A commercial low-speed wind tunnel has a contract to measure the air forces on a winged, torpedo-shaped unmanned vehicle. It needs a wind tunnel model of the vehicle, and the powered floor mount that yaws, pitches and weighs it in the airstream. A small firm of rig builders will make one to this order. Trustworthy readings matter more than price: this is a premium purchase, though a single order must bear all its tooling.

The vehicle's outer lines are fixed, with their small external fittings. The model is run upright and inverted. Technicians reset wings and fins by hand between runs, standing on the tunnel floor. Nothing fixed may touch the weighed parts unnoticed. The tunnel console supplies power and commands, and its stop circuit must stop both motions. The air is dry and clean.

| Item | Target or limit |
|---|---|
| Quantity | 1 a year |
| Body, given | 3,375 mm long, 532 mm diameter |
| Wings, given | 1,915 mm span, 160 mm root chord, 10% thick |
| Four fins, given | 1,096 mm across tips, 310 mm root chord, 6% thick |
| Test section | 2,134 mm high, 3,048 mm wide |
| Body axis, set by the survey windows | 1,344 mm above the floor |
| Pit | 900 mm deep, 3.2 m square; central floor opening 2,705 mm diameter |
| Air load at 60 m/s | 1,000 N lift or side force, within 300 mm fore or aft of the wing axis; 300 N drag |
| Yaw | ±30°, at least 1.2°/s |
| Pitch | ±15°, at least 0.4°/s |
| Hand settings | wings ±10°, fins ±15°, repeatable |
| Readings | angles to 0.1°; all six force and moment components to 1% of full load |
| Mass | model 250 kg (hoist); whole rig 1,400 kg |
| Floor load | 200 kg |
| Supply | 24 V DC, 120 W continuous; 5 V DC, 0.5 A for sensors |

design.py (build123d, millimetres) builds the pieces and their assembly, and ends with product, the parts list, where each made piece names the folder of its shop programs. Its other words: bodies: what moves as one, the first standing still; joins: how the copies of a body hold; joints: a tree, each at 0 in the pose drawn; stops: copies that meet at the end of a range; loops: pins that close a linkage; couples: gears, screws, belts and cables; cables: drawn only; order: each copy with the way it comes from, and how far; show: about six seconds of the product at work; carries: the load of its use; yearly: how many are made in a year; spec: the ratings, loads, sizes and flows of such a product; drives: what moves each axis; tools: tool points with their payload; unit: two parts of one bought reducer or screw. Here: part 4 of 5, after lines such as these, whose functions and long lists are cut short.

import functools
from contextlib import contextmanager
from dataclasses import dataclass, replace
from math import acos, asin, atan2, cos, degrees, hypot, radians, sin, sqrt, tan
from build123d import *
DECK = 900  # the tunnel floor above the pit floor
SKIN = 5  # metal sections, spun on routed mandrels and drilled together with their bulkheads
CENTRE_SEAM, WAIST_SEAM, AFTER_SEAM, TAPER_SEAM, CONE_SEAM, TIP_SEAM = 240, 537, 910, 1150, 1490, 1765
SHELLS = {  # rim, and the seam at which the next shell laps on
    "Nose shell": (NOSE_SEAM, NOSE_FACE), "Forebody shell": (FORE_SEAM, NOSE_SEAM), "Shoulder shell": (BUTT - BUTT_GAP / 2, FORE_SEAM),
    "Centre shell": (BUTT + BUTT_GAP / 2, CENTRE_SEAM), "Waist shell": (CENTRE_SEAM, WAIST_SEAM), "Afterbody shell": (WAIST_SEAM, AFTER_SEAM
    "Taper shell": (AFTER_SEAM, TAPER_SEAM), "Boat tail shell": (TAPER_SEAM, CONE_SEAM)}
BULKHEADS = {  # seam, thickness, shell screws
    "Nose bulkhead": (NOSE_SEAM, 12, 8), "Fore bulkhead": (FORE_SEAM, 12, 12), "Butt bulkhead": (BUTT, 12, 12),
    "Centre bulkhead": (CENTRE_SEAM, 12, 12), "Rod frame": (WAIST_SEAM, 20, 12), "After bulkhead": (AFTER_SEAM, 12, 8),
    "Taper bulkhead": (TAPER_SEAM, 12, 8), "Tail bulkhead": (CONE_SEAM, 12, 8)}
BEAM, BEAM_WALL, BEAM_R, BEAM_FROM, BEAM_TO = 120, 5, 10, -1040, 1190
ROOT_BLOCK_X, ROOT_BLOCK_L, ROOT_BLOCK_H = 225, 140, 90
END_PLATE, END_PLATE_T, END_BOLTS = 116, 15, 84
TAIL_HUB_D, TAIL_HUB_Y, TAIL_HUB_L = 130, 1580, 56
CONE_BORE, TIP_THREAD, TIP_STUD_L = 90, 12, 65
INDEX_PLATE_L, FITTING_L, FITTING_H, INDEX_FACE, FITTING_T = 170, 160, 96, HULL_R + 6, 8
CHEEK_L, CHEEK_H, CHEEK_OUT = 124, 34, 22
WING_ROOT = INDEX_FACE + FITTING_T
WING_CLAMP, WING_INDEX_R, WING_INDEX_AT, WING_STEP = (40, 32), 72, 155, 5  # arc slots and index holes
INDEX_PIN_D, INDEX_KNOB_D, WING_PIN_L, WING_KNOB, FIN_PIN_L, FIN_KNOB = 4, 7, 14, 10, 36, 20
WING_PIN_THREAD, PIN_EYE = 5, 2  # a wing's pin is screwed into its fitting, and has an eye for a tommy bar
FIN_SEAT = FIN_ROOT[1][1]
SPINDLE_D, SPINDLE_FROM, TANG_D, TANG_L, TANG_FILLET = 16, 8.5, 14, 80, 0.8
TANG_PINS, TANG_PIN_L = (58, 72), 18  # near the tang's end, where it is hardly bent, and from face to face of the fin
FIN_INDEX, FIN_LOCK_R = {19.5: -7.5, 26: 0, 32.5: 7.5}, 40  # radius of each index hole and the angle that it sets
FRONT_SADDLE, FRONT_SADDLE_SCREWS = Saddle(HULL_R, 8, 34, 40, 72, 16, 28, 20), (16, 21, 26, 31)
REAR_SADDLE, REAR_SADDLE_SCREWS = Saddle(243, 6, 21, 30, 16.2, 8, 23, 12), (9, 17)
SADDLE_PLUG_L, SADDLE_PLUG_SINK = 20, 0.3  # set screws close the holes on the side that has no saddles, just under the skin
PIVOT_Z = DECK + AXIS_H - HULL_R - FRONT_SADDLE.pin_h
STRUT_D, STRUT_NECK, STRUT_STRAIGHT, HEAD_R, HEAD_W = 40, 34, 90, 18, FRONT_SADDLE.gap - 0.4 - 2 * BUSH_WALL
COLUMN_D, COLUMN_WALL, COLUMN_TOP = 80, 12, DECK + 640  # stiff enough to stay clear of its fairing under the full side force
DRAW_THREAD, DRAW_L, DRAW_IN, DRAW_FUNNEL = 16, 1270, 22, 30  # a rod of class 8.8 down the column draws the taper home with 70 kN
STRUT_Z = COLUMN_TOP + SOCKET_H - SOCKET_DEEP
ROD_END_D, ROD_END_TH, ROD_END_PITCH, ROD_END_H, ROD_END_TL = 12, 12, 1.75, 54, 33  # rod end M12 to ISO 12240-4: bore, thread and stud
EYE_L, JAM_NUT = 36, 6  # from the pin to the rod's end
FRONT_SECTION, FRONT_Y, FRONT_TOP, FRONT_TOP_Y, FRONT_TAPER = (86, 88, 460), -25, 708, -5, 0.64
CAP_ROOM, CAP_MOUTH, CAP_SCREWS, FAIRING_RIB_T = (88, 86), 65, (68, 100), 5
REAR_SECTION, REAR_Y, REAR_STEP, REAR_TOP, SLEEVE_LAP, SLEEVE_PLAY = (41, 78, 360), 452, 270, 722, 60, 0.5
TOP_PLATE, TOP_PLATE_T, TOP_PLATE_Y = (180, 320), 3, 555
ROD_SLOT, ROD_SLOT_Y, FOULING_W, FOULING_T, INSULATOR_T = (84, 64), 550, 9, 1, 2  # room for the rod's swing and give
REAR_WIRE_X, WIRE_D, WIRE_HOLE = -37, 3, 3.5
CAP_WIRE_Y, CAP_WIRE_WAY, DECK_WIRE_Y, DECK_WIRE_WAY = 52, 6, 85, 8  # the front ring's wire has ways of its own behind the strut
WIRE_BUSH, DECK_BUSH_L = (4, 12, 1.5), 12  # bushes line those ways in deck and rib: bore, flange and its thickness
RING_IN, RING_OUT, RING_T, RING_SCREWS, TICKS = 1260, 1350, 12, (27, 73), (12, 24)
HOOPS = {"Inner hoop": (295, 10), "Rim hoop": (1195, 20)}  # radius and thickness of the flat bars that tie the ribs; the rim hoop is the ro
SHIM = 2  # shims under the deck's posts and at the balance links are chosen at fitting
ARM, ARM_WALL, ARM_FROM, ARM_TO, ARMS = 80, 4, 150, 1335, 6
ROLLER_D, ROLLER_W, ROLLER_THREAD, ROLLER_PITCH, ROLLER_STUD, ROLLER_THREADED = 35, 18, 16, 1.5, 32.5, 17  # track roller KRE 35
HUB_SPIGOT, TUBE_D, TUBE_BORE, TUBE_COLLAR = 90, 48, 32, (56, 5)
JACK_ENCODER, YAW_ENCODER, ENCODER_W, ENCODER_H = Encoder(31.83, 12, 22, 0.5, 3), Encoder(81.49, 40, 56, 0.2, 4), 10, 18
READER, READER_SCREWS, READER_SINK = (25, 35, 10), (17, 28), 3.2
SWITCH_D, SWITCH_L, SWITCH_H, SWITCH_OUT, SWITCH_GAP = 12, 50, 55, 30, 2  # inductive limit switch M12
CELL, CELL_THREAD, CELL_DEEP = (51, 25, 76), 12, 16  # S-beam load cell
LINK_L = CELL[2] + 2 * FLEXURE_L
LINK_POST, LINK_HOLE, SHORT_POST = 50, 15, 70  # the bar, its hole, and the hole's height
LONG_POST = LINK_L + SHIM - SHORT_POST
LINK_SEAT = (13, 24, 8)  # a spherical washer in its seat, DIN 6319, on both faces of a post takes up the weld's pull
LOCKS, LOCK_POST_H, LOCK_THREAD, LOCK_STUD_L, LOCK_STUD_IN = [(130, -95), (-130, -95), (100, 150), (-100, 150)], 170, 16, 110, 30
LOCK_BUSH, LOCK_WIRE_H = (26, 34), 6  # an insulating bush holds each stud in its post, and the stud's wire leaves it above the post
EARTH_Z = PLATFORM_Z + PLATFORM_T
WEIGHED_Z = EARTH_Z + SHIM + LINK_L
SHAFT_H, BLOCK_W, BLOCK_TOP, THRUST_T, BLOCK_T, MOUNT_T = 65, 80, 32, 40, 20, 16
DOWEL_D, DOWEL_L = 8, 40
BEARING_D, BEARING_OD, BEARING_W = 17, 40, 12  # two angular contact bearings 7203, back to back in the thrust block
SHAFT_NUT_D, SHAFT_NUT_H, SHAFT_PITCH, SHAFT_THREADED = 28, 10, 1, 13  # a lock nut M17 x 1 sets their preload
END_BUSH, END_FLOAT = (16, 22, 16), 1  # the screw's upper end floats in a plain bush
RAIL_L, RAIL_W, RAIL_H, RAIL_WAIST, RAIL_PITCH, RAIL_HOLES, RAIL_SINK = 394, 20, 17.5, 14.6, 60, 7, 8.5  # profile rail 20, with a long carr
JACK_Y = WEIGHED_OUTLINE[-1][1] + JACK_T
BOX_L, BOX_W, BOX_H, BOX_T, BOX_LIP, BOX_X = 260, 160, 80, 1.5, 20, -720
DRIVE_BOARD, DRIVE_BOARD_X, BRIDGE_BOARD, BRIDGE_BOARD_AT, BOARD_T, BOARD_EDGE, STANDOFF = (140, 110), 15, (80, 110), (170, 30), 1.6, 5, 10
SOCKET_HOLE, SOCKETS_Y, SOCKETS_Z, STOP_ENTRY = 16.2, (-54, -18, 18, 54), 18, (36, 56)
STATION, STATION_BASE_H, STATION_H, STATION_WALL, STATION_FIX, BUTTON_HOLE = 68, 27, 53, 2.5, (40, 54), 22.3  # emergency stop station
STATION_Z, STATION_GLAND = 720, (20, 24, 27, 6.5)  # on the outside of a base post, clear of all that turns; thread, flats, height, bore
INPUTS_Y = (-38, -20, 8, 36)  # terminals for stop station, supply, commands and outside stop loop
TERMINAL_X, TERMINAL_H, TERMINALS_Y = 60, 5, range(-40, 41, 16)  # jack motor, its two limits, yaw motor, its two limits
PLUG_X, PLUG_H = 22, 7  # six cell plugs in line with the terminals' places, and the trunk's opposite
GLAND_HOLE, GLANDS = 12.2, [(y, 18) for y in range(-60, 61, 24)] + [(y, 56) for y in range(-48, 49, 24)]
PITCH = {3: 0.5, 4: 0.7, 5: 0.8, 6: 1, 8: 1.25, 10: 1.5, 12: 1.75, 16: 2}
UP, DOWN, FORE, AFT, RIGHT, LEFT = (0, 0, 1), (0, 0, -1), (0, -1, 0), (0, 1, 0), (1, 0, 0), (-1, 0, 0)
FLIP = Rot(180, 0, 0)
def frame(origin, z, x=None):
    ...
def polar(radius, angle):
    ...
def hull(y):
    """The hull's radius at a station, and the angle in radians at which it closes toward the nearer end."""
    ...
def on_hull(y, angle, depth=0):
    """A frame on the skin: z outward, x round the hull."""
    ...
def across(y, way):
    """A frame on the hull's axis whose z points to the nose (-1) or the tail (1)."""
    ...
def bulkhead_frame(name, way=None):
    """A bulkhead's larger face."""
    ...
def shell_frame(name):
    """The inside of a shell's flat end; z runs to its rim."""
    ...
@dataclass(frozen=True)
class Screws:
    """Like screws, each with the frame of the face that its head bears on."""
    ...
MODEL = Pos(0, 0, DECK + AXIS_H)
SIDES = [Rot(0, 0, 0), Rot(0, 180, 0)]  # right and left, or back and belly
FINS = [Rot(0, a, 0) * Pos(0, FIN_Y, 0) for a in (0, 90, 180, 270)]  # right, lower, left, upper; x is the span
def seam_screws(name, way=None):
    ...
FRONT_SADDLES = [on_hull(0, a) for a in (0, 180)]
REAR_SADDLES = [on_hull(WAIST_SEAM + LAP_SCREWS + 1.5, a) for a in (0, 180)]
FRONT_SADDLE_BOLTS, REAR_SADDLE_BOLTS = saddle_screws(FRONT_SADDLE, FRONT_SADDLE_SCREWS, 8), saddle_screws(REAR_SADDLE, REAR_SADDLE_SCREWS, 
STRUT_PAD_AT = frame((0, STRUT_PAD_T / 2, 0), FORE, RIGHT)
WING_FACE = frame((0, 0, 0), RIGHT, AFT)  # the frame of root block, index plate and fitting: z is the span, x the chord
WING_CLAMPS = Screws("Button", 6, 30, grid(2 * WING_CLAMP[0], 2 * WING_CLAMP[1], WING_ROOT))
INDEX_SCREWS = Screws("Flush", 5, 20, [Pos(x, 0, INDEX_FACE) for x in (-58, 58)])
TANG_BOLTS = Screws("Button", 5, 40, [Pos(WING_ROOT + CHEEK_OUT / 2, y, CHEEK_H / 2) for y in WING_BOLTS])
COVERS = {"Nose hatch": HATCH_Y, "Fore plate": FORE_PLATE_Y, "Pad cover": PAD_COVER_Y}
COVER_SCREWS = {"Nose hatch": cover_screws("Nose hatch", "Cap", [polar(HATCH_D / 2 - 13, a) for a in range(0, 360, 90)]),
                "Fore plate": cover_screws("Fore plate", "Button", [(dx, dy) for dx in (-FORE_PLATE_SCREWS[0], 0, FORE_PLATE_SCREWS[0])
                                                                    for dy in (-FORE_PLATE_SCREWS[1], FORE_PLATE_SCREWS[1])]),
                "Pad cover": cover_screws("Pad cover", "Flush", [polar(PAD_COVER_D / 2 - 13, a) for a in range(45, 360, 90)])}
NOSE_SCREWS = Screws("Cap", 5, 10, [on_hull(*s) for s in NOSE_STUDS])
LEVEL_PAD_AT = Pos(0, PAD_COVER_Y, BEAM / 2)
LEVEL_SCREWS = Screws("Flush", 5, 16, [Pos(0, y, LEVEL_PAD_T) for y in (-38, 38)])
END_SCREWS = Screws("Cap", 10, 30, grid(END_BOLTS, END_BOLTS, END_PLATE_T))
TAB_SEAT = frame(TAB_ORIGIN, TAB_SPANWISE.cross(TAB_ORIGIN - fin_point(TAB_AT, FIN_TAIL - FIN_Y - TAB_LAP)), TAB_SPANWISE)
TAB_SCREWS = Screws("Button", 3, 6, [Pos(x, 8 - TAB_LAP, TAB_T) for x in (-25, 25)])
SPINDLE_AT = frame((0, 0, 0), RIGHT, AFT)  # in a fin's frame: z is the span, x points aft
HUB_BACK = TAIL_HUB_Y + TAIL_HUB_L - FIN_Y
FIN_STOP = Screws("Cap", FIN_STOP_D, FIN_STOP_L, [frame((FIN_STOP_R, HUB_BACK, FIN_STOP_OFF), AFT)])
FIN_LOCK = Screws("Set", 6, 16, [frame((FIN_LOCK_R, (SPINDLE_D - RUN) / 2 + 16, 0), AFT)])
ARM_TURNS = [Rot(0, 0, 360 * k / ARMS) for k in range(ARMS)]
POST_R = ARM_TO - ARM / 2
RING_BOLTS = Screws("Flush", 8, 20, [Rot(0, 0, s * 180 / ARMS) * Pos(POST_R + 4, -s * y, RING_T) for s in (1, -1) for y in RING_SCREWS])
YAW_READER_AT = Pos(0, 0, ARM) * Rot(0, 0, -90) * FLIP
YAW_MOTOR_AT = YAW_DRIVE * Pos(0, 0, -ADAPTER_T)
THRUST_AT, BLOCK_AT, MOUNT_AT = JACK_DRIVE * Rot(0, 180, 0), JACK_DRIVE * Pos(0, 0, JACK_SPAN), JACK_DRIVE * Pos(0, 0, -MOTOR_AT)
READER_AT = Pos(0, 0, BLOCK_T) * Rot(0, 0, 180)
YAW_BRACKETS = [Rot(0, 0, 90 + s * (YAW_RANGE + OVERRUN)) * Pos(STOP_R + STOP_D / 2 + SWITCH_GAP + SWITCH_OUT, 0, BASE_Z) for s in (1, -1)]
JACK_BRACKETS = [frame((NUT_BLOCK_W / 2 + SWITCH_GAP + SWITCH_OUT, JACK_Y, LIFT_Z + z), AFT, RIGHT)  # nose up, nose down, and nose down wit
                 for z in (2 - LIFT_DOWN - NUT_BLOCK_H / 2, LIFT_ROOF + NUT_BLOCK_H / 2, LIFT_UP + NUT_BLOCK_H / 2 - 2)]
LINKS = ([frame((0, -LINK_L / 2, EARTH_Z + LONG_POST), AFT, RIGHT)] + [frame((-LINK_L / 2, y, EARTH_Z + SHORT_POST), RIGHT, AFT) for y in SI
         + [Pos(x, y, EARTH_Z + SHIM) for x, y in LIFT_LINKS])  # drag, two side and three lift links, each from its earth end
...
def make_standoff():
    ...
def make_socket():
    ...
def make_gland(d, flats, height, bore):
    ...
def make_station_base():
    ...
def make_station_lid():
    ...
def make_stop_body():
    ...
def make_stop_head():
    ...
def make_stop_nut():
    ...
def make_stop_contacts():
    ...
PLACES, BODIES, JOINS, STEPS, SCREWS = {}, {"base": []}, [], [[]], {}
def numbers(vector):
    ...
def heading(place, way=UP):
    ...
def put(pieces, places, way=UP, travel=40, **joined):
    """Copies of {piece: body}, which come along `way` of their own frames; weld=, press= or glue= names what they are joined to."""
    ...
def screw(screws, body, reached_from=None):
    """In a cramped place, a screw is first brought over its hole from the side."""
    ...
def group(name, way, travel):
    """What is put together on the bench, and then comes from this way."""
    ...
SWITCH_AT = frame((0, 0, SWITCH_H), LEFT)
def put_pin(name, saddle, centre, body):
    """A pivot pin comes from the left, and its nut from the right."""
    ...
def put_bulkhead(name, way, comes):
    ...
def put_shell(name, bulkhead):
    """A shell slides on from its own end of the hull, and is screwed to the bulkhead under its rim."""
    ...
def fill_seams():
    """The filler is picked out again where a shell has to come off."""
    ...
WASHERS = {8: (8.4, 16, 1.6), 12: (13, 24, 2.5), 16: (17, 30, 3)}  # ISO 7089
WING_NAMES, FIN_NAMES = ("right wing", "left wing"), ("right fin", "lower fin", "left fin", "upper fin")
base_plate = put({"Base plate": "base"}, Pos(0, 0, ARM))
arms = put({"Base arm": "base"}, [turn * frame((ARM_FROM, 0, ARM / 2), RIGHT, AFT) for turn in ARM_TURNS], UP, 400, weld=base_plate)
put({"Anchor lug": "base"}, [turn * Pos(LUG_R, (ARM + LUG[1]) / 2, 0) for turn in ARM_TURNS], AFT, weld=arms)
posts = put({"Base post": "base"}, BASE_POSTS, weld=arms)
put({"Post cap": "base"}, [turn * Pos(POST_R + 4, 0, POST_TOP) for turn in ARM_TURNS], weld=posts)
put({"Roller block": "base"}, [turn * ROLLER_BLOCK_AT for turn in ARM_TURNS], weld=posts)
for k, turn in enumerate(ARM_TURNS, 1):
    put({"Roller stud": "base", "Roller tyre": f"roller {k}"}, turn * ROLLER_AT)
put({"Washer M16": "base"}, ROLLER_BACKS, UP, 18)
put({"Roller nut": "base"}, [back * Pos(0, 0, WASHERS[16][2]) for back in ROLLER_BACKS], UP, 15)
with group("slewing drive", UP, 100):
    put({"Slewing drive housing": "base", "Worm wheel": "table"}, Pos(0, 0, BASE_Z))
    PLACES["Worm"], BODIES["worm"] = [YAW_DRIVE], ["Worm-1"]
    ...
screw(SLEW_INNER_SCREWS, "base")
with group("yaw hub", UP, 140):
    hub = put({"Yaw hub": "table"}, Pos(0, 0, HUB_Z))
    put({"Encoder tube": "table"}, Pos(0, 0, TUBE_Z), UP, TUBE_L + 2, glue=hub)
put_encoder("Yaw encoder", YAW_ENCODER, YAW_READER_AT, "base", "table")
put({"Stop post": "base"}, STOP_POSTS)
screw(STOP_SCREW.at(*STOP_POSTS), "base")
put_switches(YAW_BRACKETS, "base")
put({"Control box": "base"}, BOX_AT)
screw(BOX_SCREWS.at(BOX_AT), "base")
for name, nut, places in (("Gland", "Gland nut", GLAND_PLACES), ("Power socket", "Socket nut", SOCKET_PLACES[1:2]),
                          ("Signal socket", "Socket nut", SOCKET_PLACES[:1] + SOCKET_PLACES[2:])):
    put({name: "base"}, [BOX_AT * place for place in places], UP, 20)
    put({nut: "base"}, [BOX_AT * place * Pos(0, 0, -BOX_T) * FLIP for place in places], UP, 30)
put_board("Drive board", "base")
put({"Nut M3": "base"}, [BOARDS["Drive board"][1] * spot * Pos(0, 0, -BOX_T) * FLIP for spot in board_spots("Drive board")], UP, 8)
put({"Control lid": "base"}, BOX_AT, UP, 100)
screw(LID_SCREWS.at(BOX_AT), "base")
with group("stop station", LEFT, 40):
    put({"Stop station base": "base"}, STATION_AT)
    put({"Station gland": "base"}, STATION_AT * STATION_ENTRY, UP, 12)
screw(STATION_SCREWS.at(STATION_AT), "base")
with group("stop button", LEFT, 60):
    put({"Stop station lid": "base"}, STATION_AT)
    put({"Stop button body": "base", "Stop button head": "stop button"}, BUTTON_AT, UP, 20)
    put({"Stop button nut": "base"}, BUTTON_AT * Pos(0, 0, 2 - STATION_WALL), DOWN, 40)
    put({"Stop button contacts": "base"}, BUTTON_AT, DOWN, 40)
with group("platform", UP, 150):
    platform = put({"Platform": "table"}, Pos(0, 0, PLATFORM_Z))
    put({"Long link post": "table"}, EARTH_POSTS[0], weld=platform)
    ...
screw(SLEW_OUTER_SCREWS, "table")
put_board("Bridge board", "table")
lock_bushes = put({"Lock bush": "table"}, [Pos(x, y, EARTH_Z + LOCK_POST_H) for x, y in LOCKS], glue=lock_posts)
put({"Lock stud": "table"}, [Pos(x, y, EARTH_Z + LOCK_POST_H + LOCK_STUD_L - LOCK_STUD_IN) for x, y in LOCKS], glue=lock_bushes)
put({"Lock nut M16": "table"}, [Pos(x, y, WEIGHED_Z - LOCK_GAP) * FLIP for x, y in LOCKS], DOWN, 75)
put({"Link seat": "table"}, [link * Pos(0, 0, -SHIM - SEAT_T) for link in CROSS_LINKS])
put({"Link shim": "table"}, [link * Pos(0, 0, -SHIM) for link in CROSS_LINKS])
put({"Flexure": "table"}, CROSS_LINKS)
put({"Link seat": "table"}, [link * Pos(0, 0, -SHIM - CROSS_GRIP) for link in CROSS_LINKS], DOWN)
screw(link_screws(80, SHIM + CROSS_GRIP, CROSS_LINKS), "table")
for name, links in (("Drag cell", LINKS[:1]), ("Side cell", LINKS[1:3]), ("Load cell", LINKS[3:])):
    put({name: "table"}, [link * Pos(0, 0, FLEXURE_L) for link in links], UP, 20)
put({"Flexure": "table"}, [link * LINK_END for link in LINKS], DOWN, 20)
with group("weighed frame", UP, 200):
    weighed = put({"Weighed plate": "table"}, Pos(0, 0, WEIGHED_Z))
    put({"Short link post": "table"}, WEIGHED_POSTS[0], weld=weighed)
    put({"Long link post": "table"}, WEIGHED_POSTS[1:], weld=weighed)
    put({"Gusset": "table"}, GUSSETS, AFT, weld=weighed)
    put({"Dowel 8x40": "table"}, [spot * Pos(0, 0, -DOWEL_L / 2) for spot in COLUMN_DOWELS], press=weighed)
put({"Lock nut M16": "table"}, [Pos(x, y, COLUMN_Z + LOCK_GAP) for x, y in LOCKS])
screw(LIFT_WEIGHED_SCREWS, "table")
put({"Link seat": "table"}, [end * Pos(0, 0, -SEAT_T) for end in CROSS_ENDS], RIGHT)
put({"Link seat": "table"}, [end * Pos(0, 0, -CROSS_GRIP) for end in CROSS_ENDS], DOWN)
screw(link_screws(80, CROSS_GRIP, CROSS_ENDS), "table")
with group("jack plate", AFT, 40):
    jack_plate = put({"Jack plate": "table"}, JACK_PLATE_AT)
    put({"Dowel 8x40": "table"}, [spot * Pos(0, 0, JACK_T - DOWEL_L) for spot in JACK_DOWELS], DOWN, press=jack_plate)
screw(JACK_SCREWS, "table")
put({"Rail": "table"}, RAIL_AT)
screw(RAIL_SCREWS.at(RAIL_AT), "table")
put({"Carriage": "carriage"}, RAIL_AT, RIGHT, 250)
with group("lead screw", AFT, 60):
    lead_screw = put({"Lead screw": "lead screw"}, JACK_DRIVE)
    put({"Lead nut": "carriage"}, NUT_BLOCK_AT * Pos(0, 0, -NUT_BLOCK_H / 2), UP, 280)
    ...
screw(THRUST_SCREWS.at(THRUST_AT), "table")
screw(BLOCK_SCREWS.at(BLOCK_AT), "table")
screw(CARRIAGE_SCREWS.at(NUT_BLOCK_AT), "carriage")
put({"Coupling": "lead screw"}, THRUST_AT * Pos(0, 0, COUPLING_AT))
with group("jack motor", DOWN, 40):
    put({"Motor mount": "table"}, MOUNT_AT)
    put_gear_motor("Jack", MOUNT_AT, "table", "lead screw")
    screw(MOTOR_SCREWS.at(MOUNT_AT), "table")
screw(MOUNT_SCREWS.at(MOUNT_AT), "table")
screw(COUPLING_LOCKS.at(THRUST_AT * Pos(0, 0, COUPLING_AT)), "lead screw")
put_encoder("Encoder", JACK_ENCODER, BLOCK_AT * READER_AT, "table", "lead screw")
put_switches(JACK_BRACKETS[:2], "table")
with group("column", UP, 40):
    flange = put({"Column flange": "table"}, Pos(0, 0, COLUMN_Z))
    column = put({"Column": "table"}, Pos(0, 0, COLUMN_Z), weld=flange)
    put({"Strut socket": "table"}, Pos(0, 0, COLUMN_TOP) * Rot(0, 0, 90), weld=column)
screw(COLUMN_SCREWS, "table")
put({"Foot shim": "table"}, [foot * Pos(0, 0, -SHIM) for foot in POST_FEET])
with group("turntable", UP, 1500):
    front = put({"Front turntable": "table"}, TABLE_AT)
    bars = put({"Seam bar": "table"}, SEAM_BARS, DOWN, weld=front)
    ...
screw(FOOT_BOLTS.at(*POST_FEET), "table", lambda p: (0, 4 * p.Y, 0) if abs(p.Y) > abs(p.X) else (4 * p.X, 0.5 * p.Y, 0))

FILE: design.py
for turn in ARM_TURNS:
    segment = turn * Rot(0, 0, 180 / ARMS) * Pos(0, 0, DECK - RING_T)
    put({"Floor ring": "base"}, segment)
    screw(RING_BOLTS.at(segment), "base")
with group("front fairing", UP, 850):
    foot = put({"Fairing foot": "table"}, Pos(0, 0, DECK))
    fairing = put({"Front fairing": "table"}, Pos(0, 0, FLOOR_Z), weld=foot)
    rib = put({"Fairing rib": "table"}, Pos(0, 0, DECK + FRONT_TOP - FAIRING_RIB_T), weld=fairing)
    # Both bushes go in through the strut's way, after welding.
    put({"Rib bush": "table"}, Pos(0, CAP_WIRE_Y, DECK + FRONT_TOP - FAIRING_RIB_T) * FLIP, glue=rib)
    STEPS[-1][-1] = {"put": ["Rib bush-1"], "path": [[0, 0, -20], [0, -CAP_WIRE_Y, 0], [0, 0, 60]]}
    put({"Wire bush": "table"}, Pos(0, DECK_WIRE_Y, FLOOR_Z), glue=foot)
    STEPS[-1][-1] = {"put": ["Wire bush-1"], "path": [[0, 0, 20], [0, -DECK_WIRE_Y, 0], [0, 0, -60]]}
screw(FOOT_PLATE_SCREWS.at(Pos(0, 0, DECK)), "table")
cap = put({"Fairing cap": "table"}, Pos(0, 0, DECK + FRONT_TOP), UP, 150)
screw(CAP_BOLTS.at(Pos(0, 0, DECK + FRONT_TOP)), "table")
put({"Front fouling ring": "table"}, Pos(0, 0, DECK + FRONT_TOP + CAP_H), glue=cap)
with group("lower sleeve", UP, 40):
    put({"Lower sleeve": "table"}, LOWER_SLEEVE_AT, weld=put({"Floor plate": "table"}, Pos(0, 0, DECK)))
screw(FLOOR_PLATE_SCREWS.at(Pos(0, 0, DECK)), "table")
with group("upper sleeve", UP, 80):
    top = put({"Top plate": "table"}, Pos(0, TOP_PLATE_Y, DECK + REAR_TOP - TOP_PLATE_T), weld=put({"Upper sleeve": "table"}, UPPER_SLEEVE_AT))
    insulator = put({"Fouling insulator": "table"}, Pos(0, ROD_SLOT_Y, DECK + REAR_TOP), glue=top)
    put({"Rear fouling ring": "table"}, Pos(0, ROD_SLOT_Y, DECK + REAR_TOP + INSULATOR_T), glue=insulator)
screw(SLEEVE_SCREWS.at(UPPER_SLEEVE_AT), "table")

# ---------------------------------------------------------------- struts
PIVOT = (0, 0, PIVOT_Z)
with group("strut tip", UP, DRAW_L + 100):
    tip = put({"Strut tip": "table"}, Pos(0, 0, STRUT_Z))
    put({"Pivot bush": "table"}, [frame((s * HEAD_W / 2, 0, PIVOT_Z), (s, 0, 0)) for s in (1, -1)], press=tip)
    put({"Strut key": "table"}, Pos(0, 0, STRUT_Z) * KEY_AT, press=tip)
    put({"Draw rod": "table"}, Pos(0, 0, STRUT_Z + DRAW_IN), DOWN, glue=tip)
for name, z in (("Washer M16", WEIGHED_Z), ("Draw nut", WEIGHED_Z - WASHERS[16][2])):  # handed in between the links
    names = put({name: "table"}, Pos(0, 0, z) * FLIP)
    STEPS[-1][-1] = {"put": names, "path": [[0, 0, -36], [-1500, 150, 0]]}
ROD_EYES = [ROD_AT, ROD_AT * Pos(0, 0, ROD_L) * FLIP]
with group("pitch rod", heading(ROD_AT), 1030):
    put({"Pitch rod": "rod"}, ROD_AT * Pos(0, 0, EYE_L))
    for k, eye in enumerate(ROD_EYES, 1):
        with group(f"rod end {k}", heading(eye, DOWN), 30):
            put({"Rod eye": "rod", "Rod ball": "rod"}, eye * Rot(0, 0, 90) * FLIP)
            put({"Jam nut": "rod"}, eye * Pos(0, 0, EYE_L - JAM_NUT))
put_pin("Rod pin", REAR_SADDLE, ROD_FOOT, "carriage")

# ---------------------------------------------------------------- the model, from its middle outward
SADDLE_SEATS = FRONT_SADDLE_BOLTS.at(MODEL * FRONT_SADDLES[1]).seats
PROBE_AT = SADDLE_SEATS.pop(0)  # the probe takes the place of one belly screw
WING_FACES = [MODEL * side * WING_FACE for side in SIDES]
WING_PINS = [face * Pos(*polar(WING_INDEX_R, s * WING_INDEX_AT), WING_ROOT) for face, s in zip(WING_FACES, (1, -1))]
FIN_PLACES = [MODEL * fin for fin in FINS]
FIN_PINS = [fin * frame((r, HUB_BACK, 0), AFT) for fin in FIN_PLACES for r, angle in FIN_INDEX.items() if not angle]
with group("model", UP, 100):
    beam = put({"Backbone": "model"}, MODEL * across(BEAM_FROM, 1))
    put({"End plate": "model"}, MODEL * across(BEAM_TO, 1), weld=beam)
    put({"Strut pad": "model"}, [MODEL * side * STRUT_PAD_AT for side in SIDES], AFT, weld=beam)
    put({"Root block": "model"}, WING_FACES, weld=put({"Carry-through arm": "model"}, [face * Pos(0, 0, ROOT_BLOCK_X - CARRY_L) for face in WING_FACES],
                                                      weld=beam))
    put_bulkhead("Butt bulkhead", 1, -1)
    for inner, outer, shell in (("Butt bulkhead", "Centre bulkhead", "Centre shell"), ("Centre bulkhead", "Rod frame", "Waist shell"),
                                ("Rod frame", "After bulkhead", "Afterbody shell"), ("After bulkhead", "Taper bulkhead", "Taper shell")):
        put_bulkhead(outer, 1, 1)
        put_shell(shell, inner)
    with group("tail boom", AFT, 40):
        tail_flange = put({"Tail flange": "model"}, MODEL * across(BEAM_TO + END_PLATE_T, 1))
        tube = put({"Tail tube": "model"}, MODEL * across(TAIL_TUBE_Y, 1), weld=tail_flange)
        put({"Tail bulkhead": "model"}, MODEL * bulkhead_frame("Tail bulkhead"), UP, 120, weld=tube)
        tail_hub = put({"Tail hub": "model"}, MODEL * across(TAIL_HUB_Y, 1), weld=tube)
    screw(END_SCREWS.at(MODEL * across(BEAM_TO + END_PLATE_T, 1)), "model", lambda p: (5 * p.X, 0, 0))
    put_shell("Boat tail shell", "Taper bulkhead")
    put({"Tail cone": "model"}, MODEL * across(CONE_SEAM, 1), UP, 200)
    screw(seam_screws("Tail bulkhead").at(MODEL), "model")
    for name, fin, pin in zip(FIN_NAMES, FIN_PLACES, FIN_PINS):
        with group(name, heading(fin, RIGHT), 120):
            put({"Lower fin" if name == "lower fin" else "Fin": name}, fin)
            spindle = put({"Fin spindle": name}, fin * SPINDLE_AT, DOWN, TANG_L + 10)
            put({"Dowel 4x18": name}, [fin * Pos(FIN_SEAT + x, 0, -TANG_PIN_L / 2) for x in TANG_PINS], UP, 20, press=spindle)
            if name != "upper fin":
                put({"Fin tab": name}, fin * TAB_SEAT)
                screw(TAB_SCREWS.at(fin * TAB_SEAT), name)
        screw(FIN_STOP.at(fin), "model")
        put({"Fin pin": f"{name} pin"}, pin, UP, 180)
        screw(FIN_LOCK.at(fin), "model")
    put({"Tip stud": "model"}, MODEL * across(TIP_STUD_Y + TIP_STUD_L, 1), UP, 160, glue=tail_hub)  # stud lock keeps it in the hub when the tip comes off
    put({"Tail tip": "tail tip"}, MODEL * across(TIP_SEAM, 1), UP, 140)
    put_bulkhead("Butt bulkhead", -1, -1)
    put_bulkhead("Fore bulkhead", -1, -1)
    put_shell("Shoulder shell", "Butt bulkhead")
    put({"Levelling pad": "model"}, MODEL * LEVEL_PAD_AT)
    screw(LEVEL_SCREWS.at(MODEL * LEVEL_PAD_AT), "model")
    put_bulkhead("Nose bulkhead", -1, -1)
    put_shell("Forebody shell", "Fore bulkhead")
    with group("nose", FORE, 100):
        nose = MODEL * shell_frame("Nose shell")
        put({"Nose shell": "model"}, nose)
        put({"Nose plug": "model"}, nose * Pos(0, 0, -SKIN) * FLIP)
        put({"Washer M16": "model"}, nose, UP, 500)
        put({"Lock nut M16": "model"}, nose * Pos(0, 0, WASHERS[16][2]), UP, 500)
    screw(seam_screws("Nose bulkhead").at(MODEL), "model")
    fill_seams()
    put({"Front saddle": "model"}, MODEL * FRONT_SADDLES[1])
    screw(replace(FRONT_SADDLE_BOLTS, seats=SADDLE_SEATS), "model")
    put({"Rear saddle": "model"}, MODEL * REAR_SADDLES[1])
    screw(REAR_SADDLE_BOLTS.at(MODEL * REAR_SADDLES[1]), "model")
    for saddle, bolts, place in ((FRONT_SADDLE, FRONT_SADDLE_BOLTS, FRONT_SADDLES[0]), (REAR_SADDLE, REAR_SADDLE_BOLTS, REAR_SADDLES[0])):
        # These change places with the saddles when the model is turned over.
        screw(Screws("Set", bolts.d, SADDLE_PLUG_L, [MODEL * place * seat * Pos(0, 0, -saddle.thick - SADDLE_PLUG_SINK) for seat in bolts.seats]), "model")
    for name, side, face, pin in zip(WING_NAMES, SIDES, WING_FACES, WING_PINS):
        put({"Index plate": "model"}, face)
        screw(INDEX_SCREWS.at(face), "model")
        ends = [[MODEL * side * seat * end for seat in TANG_BOLTS.seats] for end in (Pos(), Pos(0, 0, -CHEEK_H) * FLIP)]
        heads, nuts = sorted(ends, key=lambda seats: -seats[0].position.Z)
        with group(name, heading(face), 50):
            put({"Root fitting": name}, face)
            put({"Wing": name}, MODEL * side, RIGHT)
            screw(replace(TANG_BOLTS, seats=heads), name)
            put({"Nut M5": name}, nuts, UP, 10)
        put({"Wing pin": f"{name} pin"}, pin, UP, 20)
        screw(WING_CLAMPS.at(face), "model")
    for name, y in COVERS.items():
        put({name: "model"}, MODEL * on_hull(y, 0))
        screw(COVER_SCREWS[name].at(MODEL), "model")
    screw(NOSE_SCREWS.at(MODEL), "model")
put_pin("Front pin", FRONT_SADDLE, PIVOT, "model")
put_pin("Rod pin", REAR_SADDLE, ROD_HEAD, "model")
put({"Belly probe": "model"}, PROBE_AT, UP, 35)


# ================================================================ cables
def cable(d, base=(), table=()):
    """A cable along these corners, first on the base and then on the turntable, bent to four diameters."""
    corners = [(body, Vector(point)) for body, points in (("base", base), ("table", table)) for point in points]
    ways = [(b - a).normalized() for (_, a), (_, b) in zip(corners, corners[1:])]
    through = [(*corners[0], ways[0])]
    for (body, corner), before, after in zip(corners[1:], ways, ways[1:]):
        reach = max(4 * d * tan(radians(before.get_angle(after)) / 2), d)
        through += [(body, corner - before * reach, before), (body, corner + after * reach, after)]
    through.append((*corners[-1], ways[-1]))
    return {"d": d, "finish": "black rubber", "through": [[body, numbers(point), numbers(way)] for body, point, way in through]}


TERMINAL_Z = ARM + BOX_T + STANDOFF + BOARD_T + TERMINAL_H
BOX_OUT, BOX_IN, SOCKET_END = BOX_X + BOX_L / 2, BOX_X + DRIVE_BOARD_X - TERMINAL_X, BOX_X - BOX_L / 2 + 15
RUN_Z, PLUG_Z = EARTH_Z + 25, EARTH_Z + STANDOFF + BOARD_T + PLUG_H


def from_box(gland, run, aside=0):
    """From a terminal or a signal socket, out through a gland, and so far on."""
    y, z = GLANDS[gland][0] + aside, ARM + GLANDS[gland][1]
    if gland < len(TERMINALS_Y):
        terminal = Vector(BOX_X + DRIVE_BOARD_X + TERMINAL_X, TERMINALS_Y[gland] + aside, TERMINAL_Z)
        return [terminal, terminal + Vector(10, 0, 0), (BOX_OUT - 16, y, z), (BOX_OUT + run, y, z)]
    side = SOCKETS_Y[-1 if gland == len(GLANDS) - 1 else 0]
    return [(SOCKET_END, side, ARM + SOCKETS_Z), (SOCKET_END + 25, side, ARM + SOCKETS_Z), (BOX_X - 40, side, z), (BOX_OUT - 50, y, z), (BOX_OUT + run, y, z)]


def through_hub(d, gland, lane, table, aside=0):
    """Under the base plate between two arms, and up the hollow hub."""
    start, between_arms = from_box(gland, 55 + 8 * lane, aside), Rot(0, 0, 180 + 180 / ARMS)
    x, y = polar(TUBE_BORE / 2 - 6, 45 * lane)
    low = [(between_arms * Pos(r, 7 * (3.5 - lane), 20)).position for r in (450, 120)]
    return cable(d, [*start, (start[-1][0], -120, start[-1][2]), *low, (x, y, 20)], [(x, y, RUN_Z), *table])


def to_switch(bracket):
    return [(bracket * SWITCH_AT * Pos(0, 0, SWITCH_OUT - SWITCH_L - back)).position for back in (35, 0)]


def to_reader(at, encoder):
    return [(at * Pos(reader_end(encoder) + back, 0, READER[2] / 2)).position for back in (75, 4)]


def to_motor(at, side):
    return [(at * Pos(17 * side, 0, MOTOR_END - 6 - back)).position for back in (25, 0)]


BEHIND_JACK = JACK_Y + 15


def up_the_jack(x, end):
    return [(x, 230, RUN_Z), (x, BEHIND_JACK, RUN_Z), (end[0].X, end[0].Y + x / 6 - 10, RUN_Z + 50), *end]


def from_cell(link, side, vias, plug):
    start, out = ((link * Pos(side * (CELL[0] / 2 + back), 0, LINK_L / 2)).position for back in (0, 30))
    x, y = BRIDGE_BOARD_AT[0] + PLUG_X, BRIDGE_BOARD_AT[1] + plug
    return cable(4, table=[start, out, *((*via, start.Z) for via in vias), (x, y, start.Z), (x, y, PLUG_Z)])


LOCK_WIRE_Z = EARTH_Z + LOCK_POST_H + LOCK_WIRE_H


def between_studs(a, b):
    """A wire from one lock stud to another; it is soldered on before the studs are bonded in."""
    start, end = (Vector(*LOCKS[k], LOCK_WIRE_Z) for k in (a, b))
    reach = (end - start).normalized() * (LOCK_THREAD / 2)
    return cable(WIRE_D, table=[start + reach, end - reach])


TRUNK_X, ENTRY_Z, STATION_X = BRIDGE_BOARD_AT[0] - PLUG_X, ARM + STOP_ENTRY[1], -ARM_TO - STATION_BASE_H / 2
CABLES = [
    *(cable(3, [(SOCKET_END, y, ARM + z), (BOX_IN, terminal, TERMINAL_Z)])
      for (y, z), terminal in zip(((SOCKETS_Y[1], SOCKETS_Z), (SOCKETS_Y[2], SOCKETS_Z), STOP_ENTRY), INPUTS_Y[1:])),
    cable(6, [(STATION_X, 0, STATION_Z - 22), (STATION_X, 0, ENTRY_Z + 100), (STATION_X, -ARM, ENTRY_Z), (-POST_R + 100, -ARM, ENTRY_Z),
              (SOCKET_END - 80, -STOP_ENTRY[0], ENTRY_Z), (SOCKET_END + 10, -STOP_ENTRY[0], ENTRY_Z), (BOX_IN, INPUTS_Y[0], TERMINAL_Z)]),
    *(cable(3, from_box(3, 130 + 4 * s, 1.6 * s) + to_motor(YAW_MOTOR_AT, s)) for s in (1, -1)),
    cable(4, [*from_box(4, 110), (-380, 330, 120), (0, 370, 120), *to_switch(YAW_BRACKETS[1])]),
    cable(4, [*from_box(5, 90), (-390, 300, 130), *to_switch(YAW_BRACKETS[0])]),
    cable(4.5, [*from_box(6, 42), (BOX_OUT + 42, -430, ENTRY_Z), (0, -430, ENTRY_Z), (0, -430, ARM - READER[2] / 2), to_reader(YAW_READER_AT, YAW_ENCODER)[1]]),
    *(through_hub(3, 0, lane, [(17 * s, 230, RUN_Z), (17 * s, BEHIND_JACK, RUN_Z), (17 * s, BEHIND_JACK, to_motor(MOUNT_AT, s)[0].Z), *to_motor(MOUNT_AT, s)],
                  -1.6 * s) for lane, s in ((1, 1), (2, -1))),
    through_hub(4, 1, 3, up_the_jack(60, to_switch(JACK_BRACKETS[0]))),
    through_hub(4, 2, 4, up_the_jack(75, to_switch(JACK_BRACKETS[1]))),
    through_hub(4.5, 7, 0, up_the_jack(-60, to_reader(BLOCK_AT * READER_AT, JACK_ENCODER))),
    through_hub(WIRE_D, 8, 5, [(-280, DECK_WIRE_Y, RUN_Z), (-280, DECK_WIRE_Y, 800), (0, DECK_WIRE_Y, 800), (0, DECK_WIRE_Y, COLUMN_TOP),
                               (0, CAP_WIRE_Y, DECK + FRONT_TOP - 20), (0, CAP_WIRE_Y, DECK + FRONT_TOP + CAP_H)]),
    through_hub(WIRE_D, 9, 6, [(-75, 230, RUN_Z), (-75, BEHIND_JACK, RUN_Z), (-135, ROD_SLOT_Y, RUN_Z + 50), (-135, ROD_SLOT_Y, 800), (REAR_WIRE_X, ROD_SLOT_Y, 800),
                            (REAR_WIRE_X, ROD_SLOT_Y, DECK + REAR_TOP + INSULATOR_T)]),
    through_hub(6, 10, 7, [(80, 0, RUN_Z + 45), (TRUNK_X, BRIDGE_BOARD_AT[1], RUN_Z + 45), (TRUNK_X, BRIDGE_BOARD_AT[1], PLUG_Z)]),
    between_studs(0, 1), between_studs(0, 2), between_studs(1, 3),
    cable(WIRE_D, table=[(LOCKS[0][0] + LOCK_THREAD / 2, LOCKS[0][1], LOCK_WIRE_Z), (172, LOCKS[0][1], LOCK_WIRE_Z), (172, LOCKS[0][1], RUN_Z + 20),
                         (TRUNK_X, -5, RUN_Z + 20), (TRUNK_X, -5, PLUG_Z)]),
    *(from_cell(link, side, vias, plug) for link, (side, vias), plug in zip(
        (LINKS[k] for k in (5, 1, 0, 4, 2, 3)),
        ((1, [(230, -290)]), (-1, [(215, -245)]), (1, []), (1, [(160, 205)]), (-1, [(160, 215)]), (-1, [])), TERMINALS_Y))]


def copies(piece, shape):
    return [place * shape for place in PLACES[piece]]


def screw_copies(name):
    return copies(name, make_screw(SCREWS[name].kind, SCREWS[name].d, SCREWS[name].length))


if __name__ == "__main__":
    assembly = Compound(children=[
        *copies("Base plate", make_base_plate()),  # Base plate
        *copies("Base arm", make_base_arm()),  # Base arm
        *copies("Anchor lug", make_anchor_lug()),  # Anchor lug
        *copies("Base post", make_base_post()),  # Base post
        *copies("Post cap", make_post_cap()),  # Post cap
        *copies("Roller block", make_roller_block()),  # Roller block
        *copies("Roller stud", make_roller_stud()),  # Roller stud
        *copies("Roller tyre", make_roller_tyre()),  # Roller tyre
        *copies("Roller nut", make_nut(16, 24, 8)),  # Roller nut
        *copies("Slewing drive housing", make_slew_housing()),  # Slewing drive housing
        *copies("Motor adapter", make_motor_adapter()),  # Motor adapter
        *copies("Encoder tube", make_encoder_tube()),  # Encoder tube
        *copies("Yaw encoder ring", make_encoder_ring(YAW_ENCODER)),  # Yaw encoder ring
        *copies("Yaw encoder reader", make_encoder_reader(YAW_ENCODER)),  # Yaw encoder reader
        *copies("Yaw hub", make_yaw_hub()),  # Yaw hub
        *copies("Worm wheel", make_worm_wheel()),  # Worm wheel
        *copies("Dowel 8x40", make_dowel(DOWEL_D, DOWEL_L)),  # Dowel 8x40
        *copies("Worm", make_worm()),  # Worm
        *copies("Bearing inner ring", make_bearing_inner()),  # Bearing inner ring
        *copies("Bearing outer ring", make_bearing_outer()),  # Bearing outer ring
        *copies("Thrust block", make_thrust_block()),  # Thrust block
        *copies("Shaft nut", make_shaft_nut()),  # Shaft nut
        *copies("End bush", make_ring(*END_BUSH)),  # End bush
        *copies("Bearing block", make_bearing_block()),  # Bearing block
        *copies("Coupling", make_coupling()),  # Coupling
        *copies("Motor mount", make_motor_mount()),  # Motor mount
        *copies("Yaw gearbox", make_gearbox()),  # Yaw gearbox
        *copies("Yaw motor", make_motor()),  # Yaw motor
        *copies("Yaw motor shaft", make_motor_shaft()),  # Yaw motor shaft
        *copies("Encoder ring", make_encoder_ring(JACK_ENCODER)),  # Encoder ring
        *copies("Encoder reader", make_encoder_reader(JACK_ENCODER)),  # Encoder reader
        *copies("Stop post", make_stop_post()),  # Stop post
        *copies("Switch bracket", make_folded("Switch bracket")),  # Switch bracket
        *copies("Limit switch", make_limit_switch()),  # Limit switch
        *copies("Switch nut", make_nut(12, 18, 6)),  # Switch nut
        *copies("Control box", make_folded("Control box")),  # Control box
        *copies("Gland", make_gland(12, 15, 22, 6.5)),  # Gland
        *copies("Gland nut", make_nut(12, 18, 6)),  # Gland nut
        *copies("Power socket", make_socket()),  # Power socket
        *copies("Socket nut", make_nut(16, 24, 8)),  # Socket nut
        *copies("Signal socket", make_socket()),  # Signal socket
        *copies("Standoff", make_standoff()),  # Standoff
        *copies("Drive board", make_board("Drive board")),  # Drive board
        *copies("Nut M3", make_nut(3, 5.5, 2.4)),  # Nut M3
        *copies("Control lid", make_folded("Control lid")),  # Control lid
        *copies("Stop station base", make_station_base()),  # Stop station base
        *copies("Station gland", make_gland(*STATION_GLAND)),  # Station gland
        *copies("Stop station lid", make_station_lid()),  # Stop station lid
        *copies("Stop button body", make_stop_body()),  # Stop button body
        *copies("Stop button head", make_stop_head()),  # Stop button head
        *copies("Stop button nut", make_stop_nut()),  # Stop button nut
        *copies("Stop button contacts", make_stop_contacts()),  # Stop button contacts
        *copies("Platform", make_platform()),  # Platform
        *copies("Long link post", make_link_post("Long link post", LONG_POST)),  # Long link post
        *copies("Short link post", make_link_post("Short link post", SHORT_POST)),  # Short link post
        *copies("Lock post", make_post("Lock post", LOCK_POST_H)),  # Lock post
        *copies("Lock bush", make_lock_bush()),  # Lock bush
        *copies("Lock stud", make_threaded_rod(LOCK_THREAD, LOCK_STUD_L)),  # Lock stud
        *copies("Link shim", make_ring(*LINK_SEAT[:2], SHIM)),  # Link shim
        *copies("Link seat", make_ring(*LINK_SEAT)),  # Link seat
        *copies("Flexure", make_flexure()),  # Flexure
        *copies("Bridge board", make_board("Bridge board")),  # Bridge board
        *copies("Load cell", make_load_cell()),  # Load cell
        *copies("Side cell", make_load_cell()),  # Side cell
        *copies("Drag cell", make_load_cell()),  # Drag cell
        *copies("Weighed plate", make_weighed_plate()),  # Weighed plate
        *copies("Gusset", make_gusset()),  # Gusset
        *copies("Jack plate", make_jack_plate()),  # Jack plate
        *copies("Rail", make_rail()),  # Rail
        *copies("Carriage", make_carriage()),  # Carriage
        *copies("Lead screw", make_lead_screw()),  # Lead screw
        *copies("Lead nut", make_lead_nut()),  # Lead nut

        *copies("Nut block", make_nut_block()),  # Nut block
        *copies("Jack gearbox", make_gearbox()),  # Jack gearbox
        *copies("Jack motor", make_motor()),  # Jack motor
        *copies("Jack motor shaft", make_motor_shaft()),  # Jack motor shaft
        *copies("Column flange", make_column_flange()),  # Column flange
        *copies("Column", make_column()),  # Column
        *copies("Strut socket", make_strut_socket()),  # Strut socket
        *copies("Front turntable", make_front_turntable()),  # Front turntable
        *copies("Table rib", make_table_rib()),  # Table rib
        *copies("Table post", make_table_post()),  # Table post
        *copies("Post foot", make_post_foot()),  # Post foot
        *copies("Foot shim", make_foot_shim()),  # Foot shim
        *copies("Inner hoop", make_hoop("Inner hoop")),  # Inner hoop
        *copies("Rim hoop", make_hoop("Rim hoop")),  # Rim hoop
        *copies("Seam bar", make_seam_bar()),  # Seam bar
        *copies("Rear turntable", make_rear_turntable()),  # Rear turntable
        *copies("Floor ring", make_floor_ring()),  # Floor ring
        *copies("Fairing foot", make_fairing_foot()),  # Fairing foot
        *copies("Front fairing", make_front_fairing()),  # Front fairing
        *copies("Fairing rib", make_fairing_rib()),  # Fairing rib
        *copies("Fairing cap", make_fairing_cap()),  # Fairing cap
        *copies("Front fouling ring", make_front_fouling_ring()),  # Front fouling ring
        *copies("Floor plate", make_floor_plate()),  # Floor plate
        *copies("Lower sleeve", make_lower_sleeve()),  # Lower sleeve
        *copies("Upper sleeve", make_upper_sleeve()),  # Upper sleeve
        *copies("Top plate", make_top_plate()),  # Top plate
        *copies("Fouling insulator", make_fouling_insulator()),  # Fouling insulator
        *copies("Rear fouling ring", make_rear_fouling_ring()),  # Rear fouling ring
        *copies("Strut tip", make_strut_tip()),  # Strut tip
        *copies("Wire bush", make_wire_bush(DECK_WIRE_WAY, DECK_BUSH_L)),  # Wire bush
        *copies("Rib bush", make_wire_bush(CAP_WIRE_WAY, FAIRING_RIB_T)),  # Rib bush
        *copies("Pivot bush", make_pivot_bush()),  # Pivot bush
        *copies("Strut key", make_key()),  # Strut key
        *copies("Draw rod", make_threaded_rod(DRAW_THREAD, DRAW_L)),  # Draw rod
        *copies("Draw nut", make_nut(DRAW_THREAD, 24, 14.8)),  # Draw nut
        *copies("Pitch rod", make_pitch_rod()),  # Pitch rod
        *copies("Rod eye", make_rod_end_body()),  # Rod eye
        *copies("Rod ball", make_rod_end_ball()),  # Rod ball
        *copies("Jam nut", make_nut(ROD_END_TH, 18, JAM_NUT)),  # Jam nut
        *copies("Rod pin", make_rod_pin()),  # Rod pin
        *copies("Washer M8", make_ring(*WASHERS[8])),  # Washer M8
        *copies("Lock nut M8", make_lock_nut(8)),  # Lock nut M8
        *copies("Backbone", make_backbone()),  # Backbone
        *copies("End plate", make_end_plate()),  # End plate
        *copies("Strut pad", make_strut_pad()),  # Strut pad
        *copies("Carry-through arm", make_carry_through()),  # Carry-through arm
        *copies("Root block", make_root_block()),  # Root block
        *copies("Butt bulkhead", make_bulkhead("Butt bulkhead")),  # Butt bulkhead
        *copies("Cleat", make_cleat()),  # Cleat
        *copies("Centre bulkhead", make_bulkhead("Centre bulkhead")),  # Centre bulkhead
        *copies("Centre shell", make_shell("Centre shell")),  # Centre shell
        *copies("Rod frame", make_bulkhead("Rod frame")),  # Rod frame
        *copies("Waist shell", make_shell("Waist shell")),  # Waist shell
        *copies("After bulkhead", make_bulkhead("After bulkhead")),  # After bulkhead
        *copies("Afterbody shell", make_shell("Afterbody shell")),  # Afterbody shell
        *copies("Taper bulkhead", make_bulkhead("Taper bulkhead")),  # Taper bulkhead
        *copies("Taper shell", make_shell("Taper shell")),  # Taper shell
        *copies("Tail flange", make_tail_flange()),  # Tail flange
        *copies("Tail tube", make_tail_tube()),  # Tail tube
        *copies("Tail bulkhead", make_bulkhead("Tail bulkhead")),  # Tail bulkhead
        *copies("Tail hub", make_tail_hub()),  # Tail hub
        *copies("Boat tail shell", make_shell("Boat tail shell")),  # Boat tail shell
        *copies("Tail cone", make_tail_cone()),  # Tail cone
        *copies("Fin", make_fin()),  # Fin
        *copies("Fin spindle", make_fin_spindle()),  # Fin spindle
        *copies("Dowel 4x18", make_dowel(INDEX_PIN_D, TANG_PIN_L)),  # Dowel 4x18
        *copies("Fin tab", make_fin_tab()),  # Fin tab
        *copies("Fin pin", make_fin_pin()),  # Fin pin
        *copies("Lower fin", make_lower_fin()),  # Lower fin
        *copies("Tip stud", make_threaded_rod(TIP_THREAD, TIP_STUD_L)),  # Tip stud
        *copies("Tail tip", make_tail_tip()),  # Tail tip
        *copies("Fore bulkhead", make_bulkhead("Fore bulkhead")),  # Fore bulkhead
        *copies("Shoulder shell", make_shell("Shoulder shell")),  # Shoulder shell
        *copies("Levelling pad", make_levelling_pad()),  # Levelling pad
        *copies("Nose bulkhead", make_bulkhead("Nose bulkhead")),  # Nose bulkhead
        *copies("Forebody shell", make_shell("Forebody shell")),  # Forebody shell
        *copies("Peg", make_peg()),  # Peg
        *copies("Lock nut M6", make_lock_nut(6)),  # Lock nut M6
        *copies("Nose shell", make_shell("Nose shell")),  # Nose shell
        *copies("Nose plug", make_nose_plug()),  # Nose plug
        *copies("Washer M16", make_ring(*WASHERS[16])),  # Washer M16
        *copies("Lock nut M16", make_lock_nut(16)),  # Lock nut M16
        *copies("Forebody filler", make_filler("Forebody filler")),  # Forebody filler
        *copies("Shoulder filler", make_filler("Shoulder filler")),  # Shoulder filler
        *copies("Centre filler", make_filler("Centre filler")),  # Centre filler
        *copies("Waist filler", make_filler("Waist filler")),  # Waist filler
        *copies("Afterbody filler", make_filler("Afterbody filler")),  # Afterbody filler
        *copies("Taper filler", make_filler("Taper filler")),  # Taper filler
        *copies("Boat tail filler", make_filler("Boat tail filler")),  # Boat tail filler
        *copies("Front saddle", make_front_saddle()),  # Front saddle
        *copies("Rear saddle", make_rear_saddle()),  # Rear saddle
        *copies("Index plate", make_index_plate()),  # Index plate
        *copies("Root fitting", make_root_fitting()),  # Root fitting
        *copies("Wing", make_wing()),  # Wing
        *copies("Nut M5", make_nut(5, 8, 4.7)),  # Nut M5
        *copies("Wing pin", make_wing_pin()),  # Wing pin
        *copies("Nose hatch", make_cover("Nose hatch")),  # Nose hatch
        *copies("Fore plate", make_cover("Fore plate")),  # Fore plate
        *copies("Pad cover", make_cover("Pad cover")),  # Pad cover
        *copies("Front pin", make_front_pin()),  # Front pin
        *copies("Washer M12", make_ring(*WASHERS[12])),  # Washer M12
        *copies("Lock nut M12", make_lock_nut(12)),  # Lock nut M12
        *copies("Belly probe", make_belly_probe()),  # Belly probe
        *screw_copies("Button screw M3x6"),  # Button screw M3x6
        *screw_copies("Button screw M4x6"),  # Button screw M4x6
        *screw_copies("Button screw M5x10"),  # Button screw M5x10
        *screw_copies("Button screw M5x40"),  # Button screw M5x40
        *screw_copies("Button screw M6x30"),  # Button screw M6x30
        *screw_copies("Button screw M8x30"),  # Button screw M8x30
        *screw_copies("Cap screw M3x12"),  # Cap screw M3x12
        *screw_copies("Cap screw M5x10"),  # Cap screw M5x10
        *screw_copies("Cap screw M5x12"),  # Cap screw M5x12
        *screw_copies("Cap screw M5x16"),  # Cap screw M5x16
        *screw_copies("Cap screw M5x20"),  # Cap screw M5x20
        *screw_copies("Cap screw M5x25"),  # Cap screw M5x25
        *screw_copies("Cap screw M5x45"),  # Cap screw M5x45
        *screw_copies("Cap screw M6x20"),  # Cap screw M6x20
        *screw_copies("Cap screw M6x30"),  # Cap screw M6x30
        *screw_copies("Cap screw M6x70"),  # Cap screw M6x70
        *screw_copies("Cap screw M8x16"),  # Cap screw M8x16
        *screw_copies("Cap screw M8x30"),  # Cap screw M8x30
        *screw_copies("Cap screw M8x40"),  # Cap screw M8x40
        *screw_copies("Cap screw M10x25"),  # Cap screw M10x25
        *screw_copies("Cap screw M10x30"),  # Cap screw M10x30
        *screw_copies("Cap screw M10x35"),  # Cap screw M10x35
        *screw_copies("Cap screw M10x100"),  # Cap screw M10x100
        *screw_copies("Cap screw M12x35"),  # Cap screw M12x35
        *screw_copies("Cap screw M12x40"),  # Cap screw M12x40
        *screw_copies("Cap screw M12x80"),  # Cap screw M12x80
        *screw_copies("Flush screw M4x10"),  # Flush screw M4x10
        *screw_copies("Flush screw M5x10"),  # Flush screw M5x10
        *screw_copies("Flush screw M5x16"),  # Flush screw M5x16
        *screw_copies("Flush screw M5x20"),  # Flush screw M5x20
        *screw_copies("Flush screw M8x20"),  # Flush screw M8x20
        *screw_copies("Set screw M3x5"),  # Set screw M3x5
        *screw_copies("Set screw M4x8"),  # Set screw M4x8
        *screw_copies("Set screw M6x16"),  # Set screw M6x16
        *screw_copies("Set screw M6x20"),  # Set screw M6x20
        *screw_copies("Set screw M8x20"),  # Set screw M8x20
        *screw_copies("Tapping screw 2.9x6.5"),  # Tapping screw 2.9x6.5
        *screw_copies("Tapping screw 3.5x9.5"),  # Tapping screw 3.5x9.5
    ])


# ================================================================ product
STEEL, ALLOY, ALUMINIUM, SHEET = "mild steel S235", "alloy steel 42CrMo4", "aluminium 6061-T6", "aluminium 3003-H14"  # 42CrMo4 is bought tempered
PALE, DARK, GREY = "#d4d4d0 paint", "#56585a paint", "#85878a paint"
MADE = [  # material, finish, pieces
    (SHEET, PALE, ["Nose shell", "Boat tail shell"]),
    (SHEET, DARK, list(SHELLS)[1:-1]),
    (ALUMINIUM, PALE, ["Tail cone", "Tail tip", "Nose plug"]),
    (ALUMINIUM, "aluminium", [*list(BULKHEADS)[:-1], "Cleat", "Thrust block", "Bearing block", "Motor mount", "Motor adapter"]),
    ("aluminium 7075-T6", PALE, ["Fin", "Lower fin"]),
    ("aluminium 5052-H32", PALE, ["Fin tab"]),
    ("PA12", DARK, ["Nose hatch", "Fore plate", "Fairing cap"]),
    ("PA12", PALE, ["Pad cover"]),
    (ALLOY, "steel", ["Wing", "Root fitting", "Front saddle", "Rear saddle", "Strut tip", "Pitch rod", "Front pin", "Rod pin", "Flexure", "Fin spindle"]),
    ("stainless steel 303", "stainless steel", ["Peg", "Belly probe", "Wing pin", "Fin pin"]),
    (STEEL, "steel", ["Index plate", "Levelling pad", "Stop post", "Nut block", "Yaw hub", "Encoder tube", "Foot shim", "Tail hub", "Tail tube", "Tail flange",
                      "Tail bulkhead", "Backbone", "End plate", "Strut pad", "Carry-through arm", "Root block"]),
    (STEEL, GREY, ["Base plate", "Base arm", "Anchor lug", "Base post", "Post cap", "Roller block", "Floor ring", "Front turntable", "Rear turntable",
                   "Table rib", *HOOPS, "Table post", "Post foot", "Seam bar", "Platform", "Short link post", "Long link post", "Lock post", "Weighed plate",
                   "Gusset", "Jack plate", "Column", "Column flange", "Switch bracket"]),
    ("structural steel S355", GREY, ["Strut socket"]),
    (STEEL, DARK, ["Fairing foot", "Fairing rib", "Floor plate", "Top plate"]),
    ("steel DC01", DARK, ["Front fairing"]),
    ("steel DC01", PALE, ["Upper sleeve", "Lower sleeve", "Control box", "Control lid"]),
    ("brass C260", "brass", ["Front fouling ring", "Rear fouling ring"]),
    ("phenolic laminate", "brown plastic", ["Fouling insulator", "Lock bush"]),
    ("FR4", "green plastic", list(BOARDS))]


def thread(at, d, length, male=False, pitch=None):
    """A thread that runs down the -z of its frame."""
    return {"male": male, "d": d, "pitch": pitch or PITCH[d], "from": numbers(at.position), "to": numbers((at * Pos(0, 0, -length)).position)}


def tapped_threads(holes, d=None):
    return [thread(h.at, h.d, h.depth) for h in holes if h.kind == "tap" and d in (h.d, None)]


def unit(name, material, finish, grams, *threads):
    return {"bought": name, "material": material, "finish": finish, "grams": grams, **({"threads": list(threads)} if threads else {})}


PIECES = {name: {"folder": name.lower().replace(" ", "_").replace("-", "_"), "material": material, "finish": finish} for material, finish, names in MADE
          for name in names}
for name, threads in {"Wing pin": [thread(Pos(0, 0, -2), WING_PIN_THREAD, FITTING_T - 2, True)],
                      "Root fitting": tapped_threads(HOLES["Root fitting"], WING_PIN_THREAD),
                      "Belly probe": [thread(Pos(0, 0, -2), 8, FRONT_SADDLE_BOLTS.length - 2, True)], "Strut pad": tapped_threads(HOLES["Strut pad"], 8),
                      "Pitch rod": tapped_threads(HOLES["Pitch rod"])}.items():
    PIECES[name]["threads"] = threads
STANDARDS = {"Cap": "ISO4762", "Button": "ISO7380", "Flush": "ISO10642", "Set": "ISO4026", "Tapping": "TAPPING"}
PIECES |= {name: {"bought": f"{STANDARDS[s.kind]} {name.split()[-1]}"} for name, s in SCREWS.items()}  # all but tapping screws are set with thread-locker
PIECES |= {f"Lock nut M{d}": {"bought": f"ISO7040 M{d}"} for d in LOCK_NUTS}
PIECES |= {name: {"bought": standard} for name, standard in {
    "Dowel 4x18": "ISO2338 4x18", "Dowel 8x40": "ISO2338 8x40", "Washer M8": "ISO7089 M8", "Washer M12": "ISO7089 M12", "Washer M16": "ISO7089 M16",
    "Nut M3": "ISO4032 M3", "Nut M5": "ISO4032 M5", "Draw nut": "ISO4032 M16", "Jam nut": "ISO4035 M12", "Roller nut": "ISO4035 M16x1.5",
    "Gland": "GLAND M12", "Gland nut": "ISO4035 M12x1.5", "Switch nut": "ISO4035 M12x1", "Socket nut": "ISO4035 M16x1.5",
    "Tip stud": f"ROD M{TIP_THREAD}x{TIP_STUD_L}", "Lock stud": f"ROD M{LOCK_THREAD}x{LOCK_STUD_L}", "Draw rod": f"ROD M{DRAW_THREAD}x{DRAW_L} 8.8"}.items()}
SLEW = "precision slewing drive 7 inch, sealed and greased: hourglass worm gearbox 73:1, 1.5 kN m, tilting moment 13.5 kN m, play under 0.07 degrees"
BEARING, ROLLER = "angular contact ball bearing 7203, 17 x 40 x 12", "track roller KRE 35 with eccentric collar, sealed"
ENCODER, ABSOLUTE = "magnetic encoder ring and reader 32, bore 12, 12800 steps", "magnetic encoder ring and reader 81, bore 40, absolute 18 bit"
JACK, STOP = "lead screw Tr24 x 5 with machined ends and flanged bronze nut", "emergency stop station 68 x 68, 40 mm head, twist release, 2 NC"
ROD_END = "rod end M12, male, right-hand, bore 12, 19 kN"
PIECES |= {
    "Slewing drive housing": unit(SLEW, "cast iron", "#3c3e42 paint", 11500, *tapped_threads(HOUSING_THREADS)),
    "Worm wheel": unit(SLEW, ALLOY, "steel", 9000, *tapped_threads(WHEEL_THREADS)), "Worm": unit(SLEW, ALLOY, "ground steel", 1500),
    "Bearing outer ring": unit(BEARING, "bearing steel", "ground steel", 36), "Bearing inner ring": unit(BEARING, "bearing steel", "ground steel", 29),
    "Shaft nut": unit("precision lock nut M17 x 1, 28 x 10, with locking pad", "steel C45", "blackened steel", 28,
                      thread(Pos(0, 0, SHAFT_NUT_H), BEARING_D, SHAFT_NUT_H, False, SHAFT_PITCH)),
    "Coupling": unit("backlash-free jaw coupling, size 14, bores 12, 12.5 N m", ALUMINIUM, "aluminium", 48, *tapped_threads(COUPLING_THREADS)),
    "Roller stud": unit(ROLLER, "bearing steel", "blackened steel", 105,
                        thread(Pos(0, 0, ROLLER_THREADED - ROLLER_STUD), ROLLER_THREAD, ROLLER_THREADED, True, ROLLER_PITCH)),
    "Roller tyre": unit(ROLLER, "bearing steel", "ground steel", 75),
    "Encoder ring": unit(ENCODER, STEEL, "blackened steel", 69.9, *tapped_threads([encoder_lock(JACK_ENCODER)])),
    "Encoder reader": unit(ENCODER, "zinc", "zinc", 32),
    "Yaw encoder ring": unit(ABSOLUTE, STEEL, "blackened steel", 383.9, *tapped_threads([encoder_lock(YAW_ENCODER)])),
    "Yaw encoder reader": unit(ABSOLUTE, "zinc", "zinc", 32),
    "Lead screw": unit(JACK, "steel C45", "steel", 1240, thread(Pos(0, 0, -THRUST_T), BEARING_D, SHAFT_THREADED, True, SHAFT_PITCH)),
    "Lead nut": unit(JACK, "phosphor bronze", "bronze", 400),
    "Rod eye": unit(ROD_END, "zinc steel", "zinc steel", 59, thread(Pos(0, 0, ROD_END_TL - ROD_END_H), ROD_END_TH, ROD_END_TL, True)),
    "Rod ball": unit(ROD_END, "bearing steel", "chrome", 26),
    "Strut key": unit("parallel key DIN6885 A 10 x 8 x 50, steel C45", "steel C45", "steel", 30),
    "Link seat": unit("spherical washer with conical seat, DIN 6319 C and D, for M12", "steel C45", "blackened steel", 20),
    "Link shim": unit("shim washers 13 x 24, in steps of 0.05, a pack of 2 mm", "steel", "steel", 5),
    **{name: unit("two-part polyester resin filler, sanded flush", "polyester resin", GREY, round(0.28 * hull(SHELLS[shell][1])[0])) for name, shell in FILLERS.items()},
    "Rail": unit(f"profile rail 20, cut to {RAIL_L}", "bearing steel", "ground steel", 871),
    "Carriage": unit("long flanged ball carriage for profile rail 20, 21.2 kN", "bearing steel", "ground steel", 520, *(thread(s, 6, 10) for s in CARRIAGE_SPOTS)),
    **{name: unit(f"S-beam load cell {rating} kN, 350 ohm, 3 mV/V, M12", ALLOY, "nickel", 590,
                  *(thread(end, CELL_THREAD, CELL_DEEP) for end in (FLIP, Pos(0, 0, CELL[2]))))
       for name, rating in (("Load cell", 10), ("Side cell", 3), ("Drag cell", 1))},
    "Limit switch": unit("inductive proximity switch M12, 24 V, PNP, normally closed, 4 mm", "brass", "nickel", 25,
                         thread(Pos(0, 0, SWITCH_OUT), SWITCH_D, SWITCH_L, True, 1)),
    "Pivot bush": unit("flanged composite bush 20 x 23 x 21.5, flange 30", "mild steel strip with sintered bronze and PTFE lining", "tin-plated steel", 19.6),
    "Wire bush": unit("nylon cable bush with flange, 4 x 8 x 12", "PA6", "black plastic", 0.7),
    "Rib bush": unit("nylon cable bush with flange, 4 x 6 x 5", "PA6", "black plastic", 0.3),
    "End bush": unit("sintered bronze bush 16 x 22 x 16", "sintered bronze", "bronze", 19),
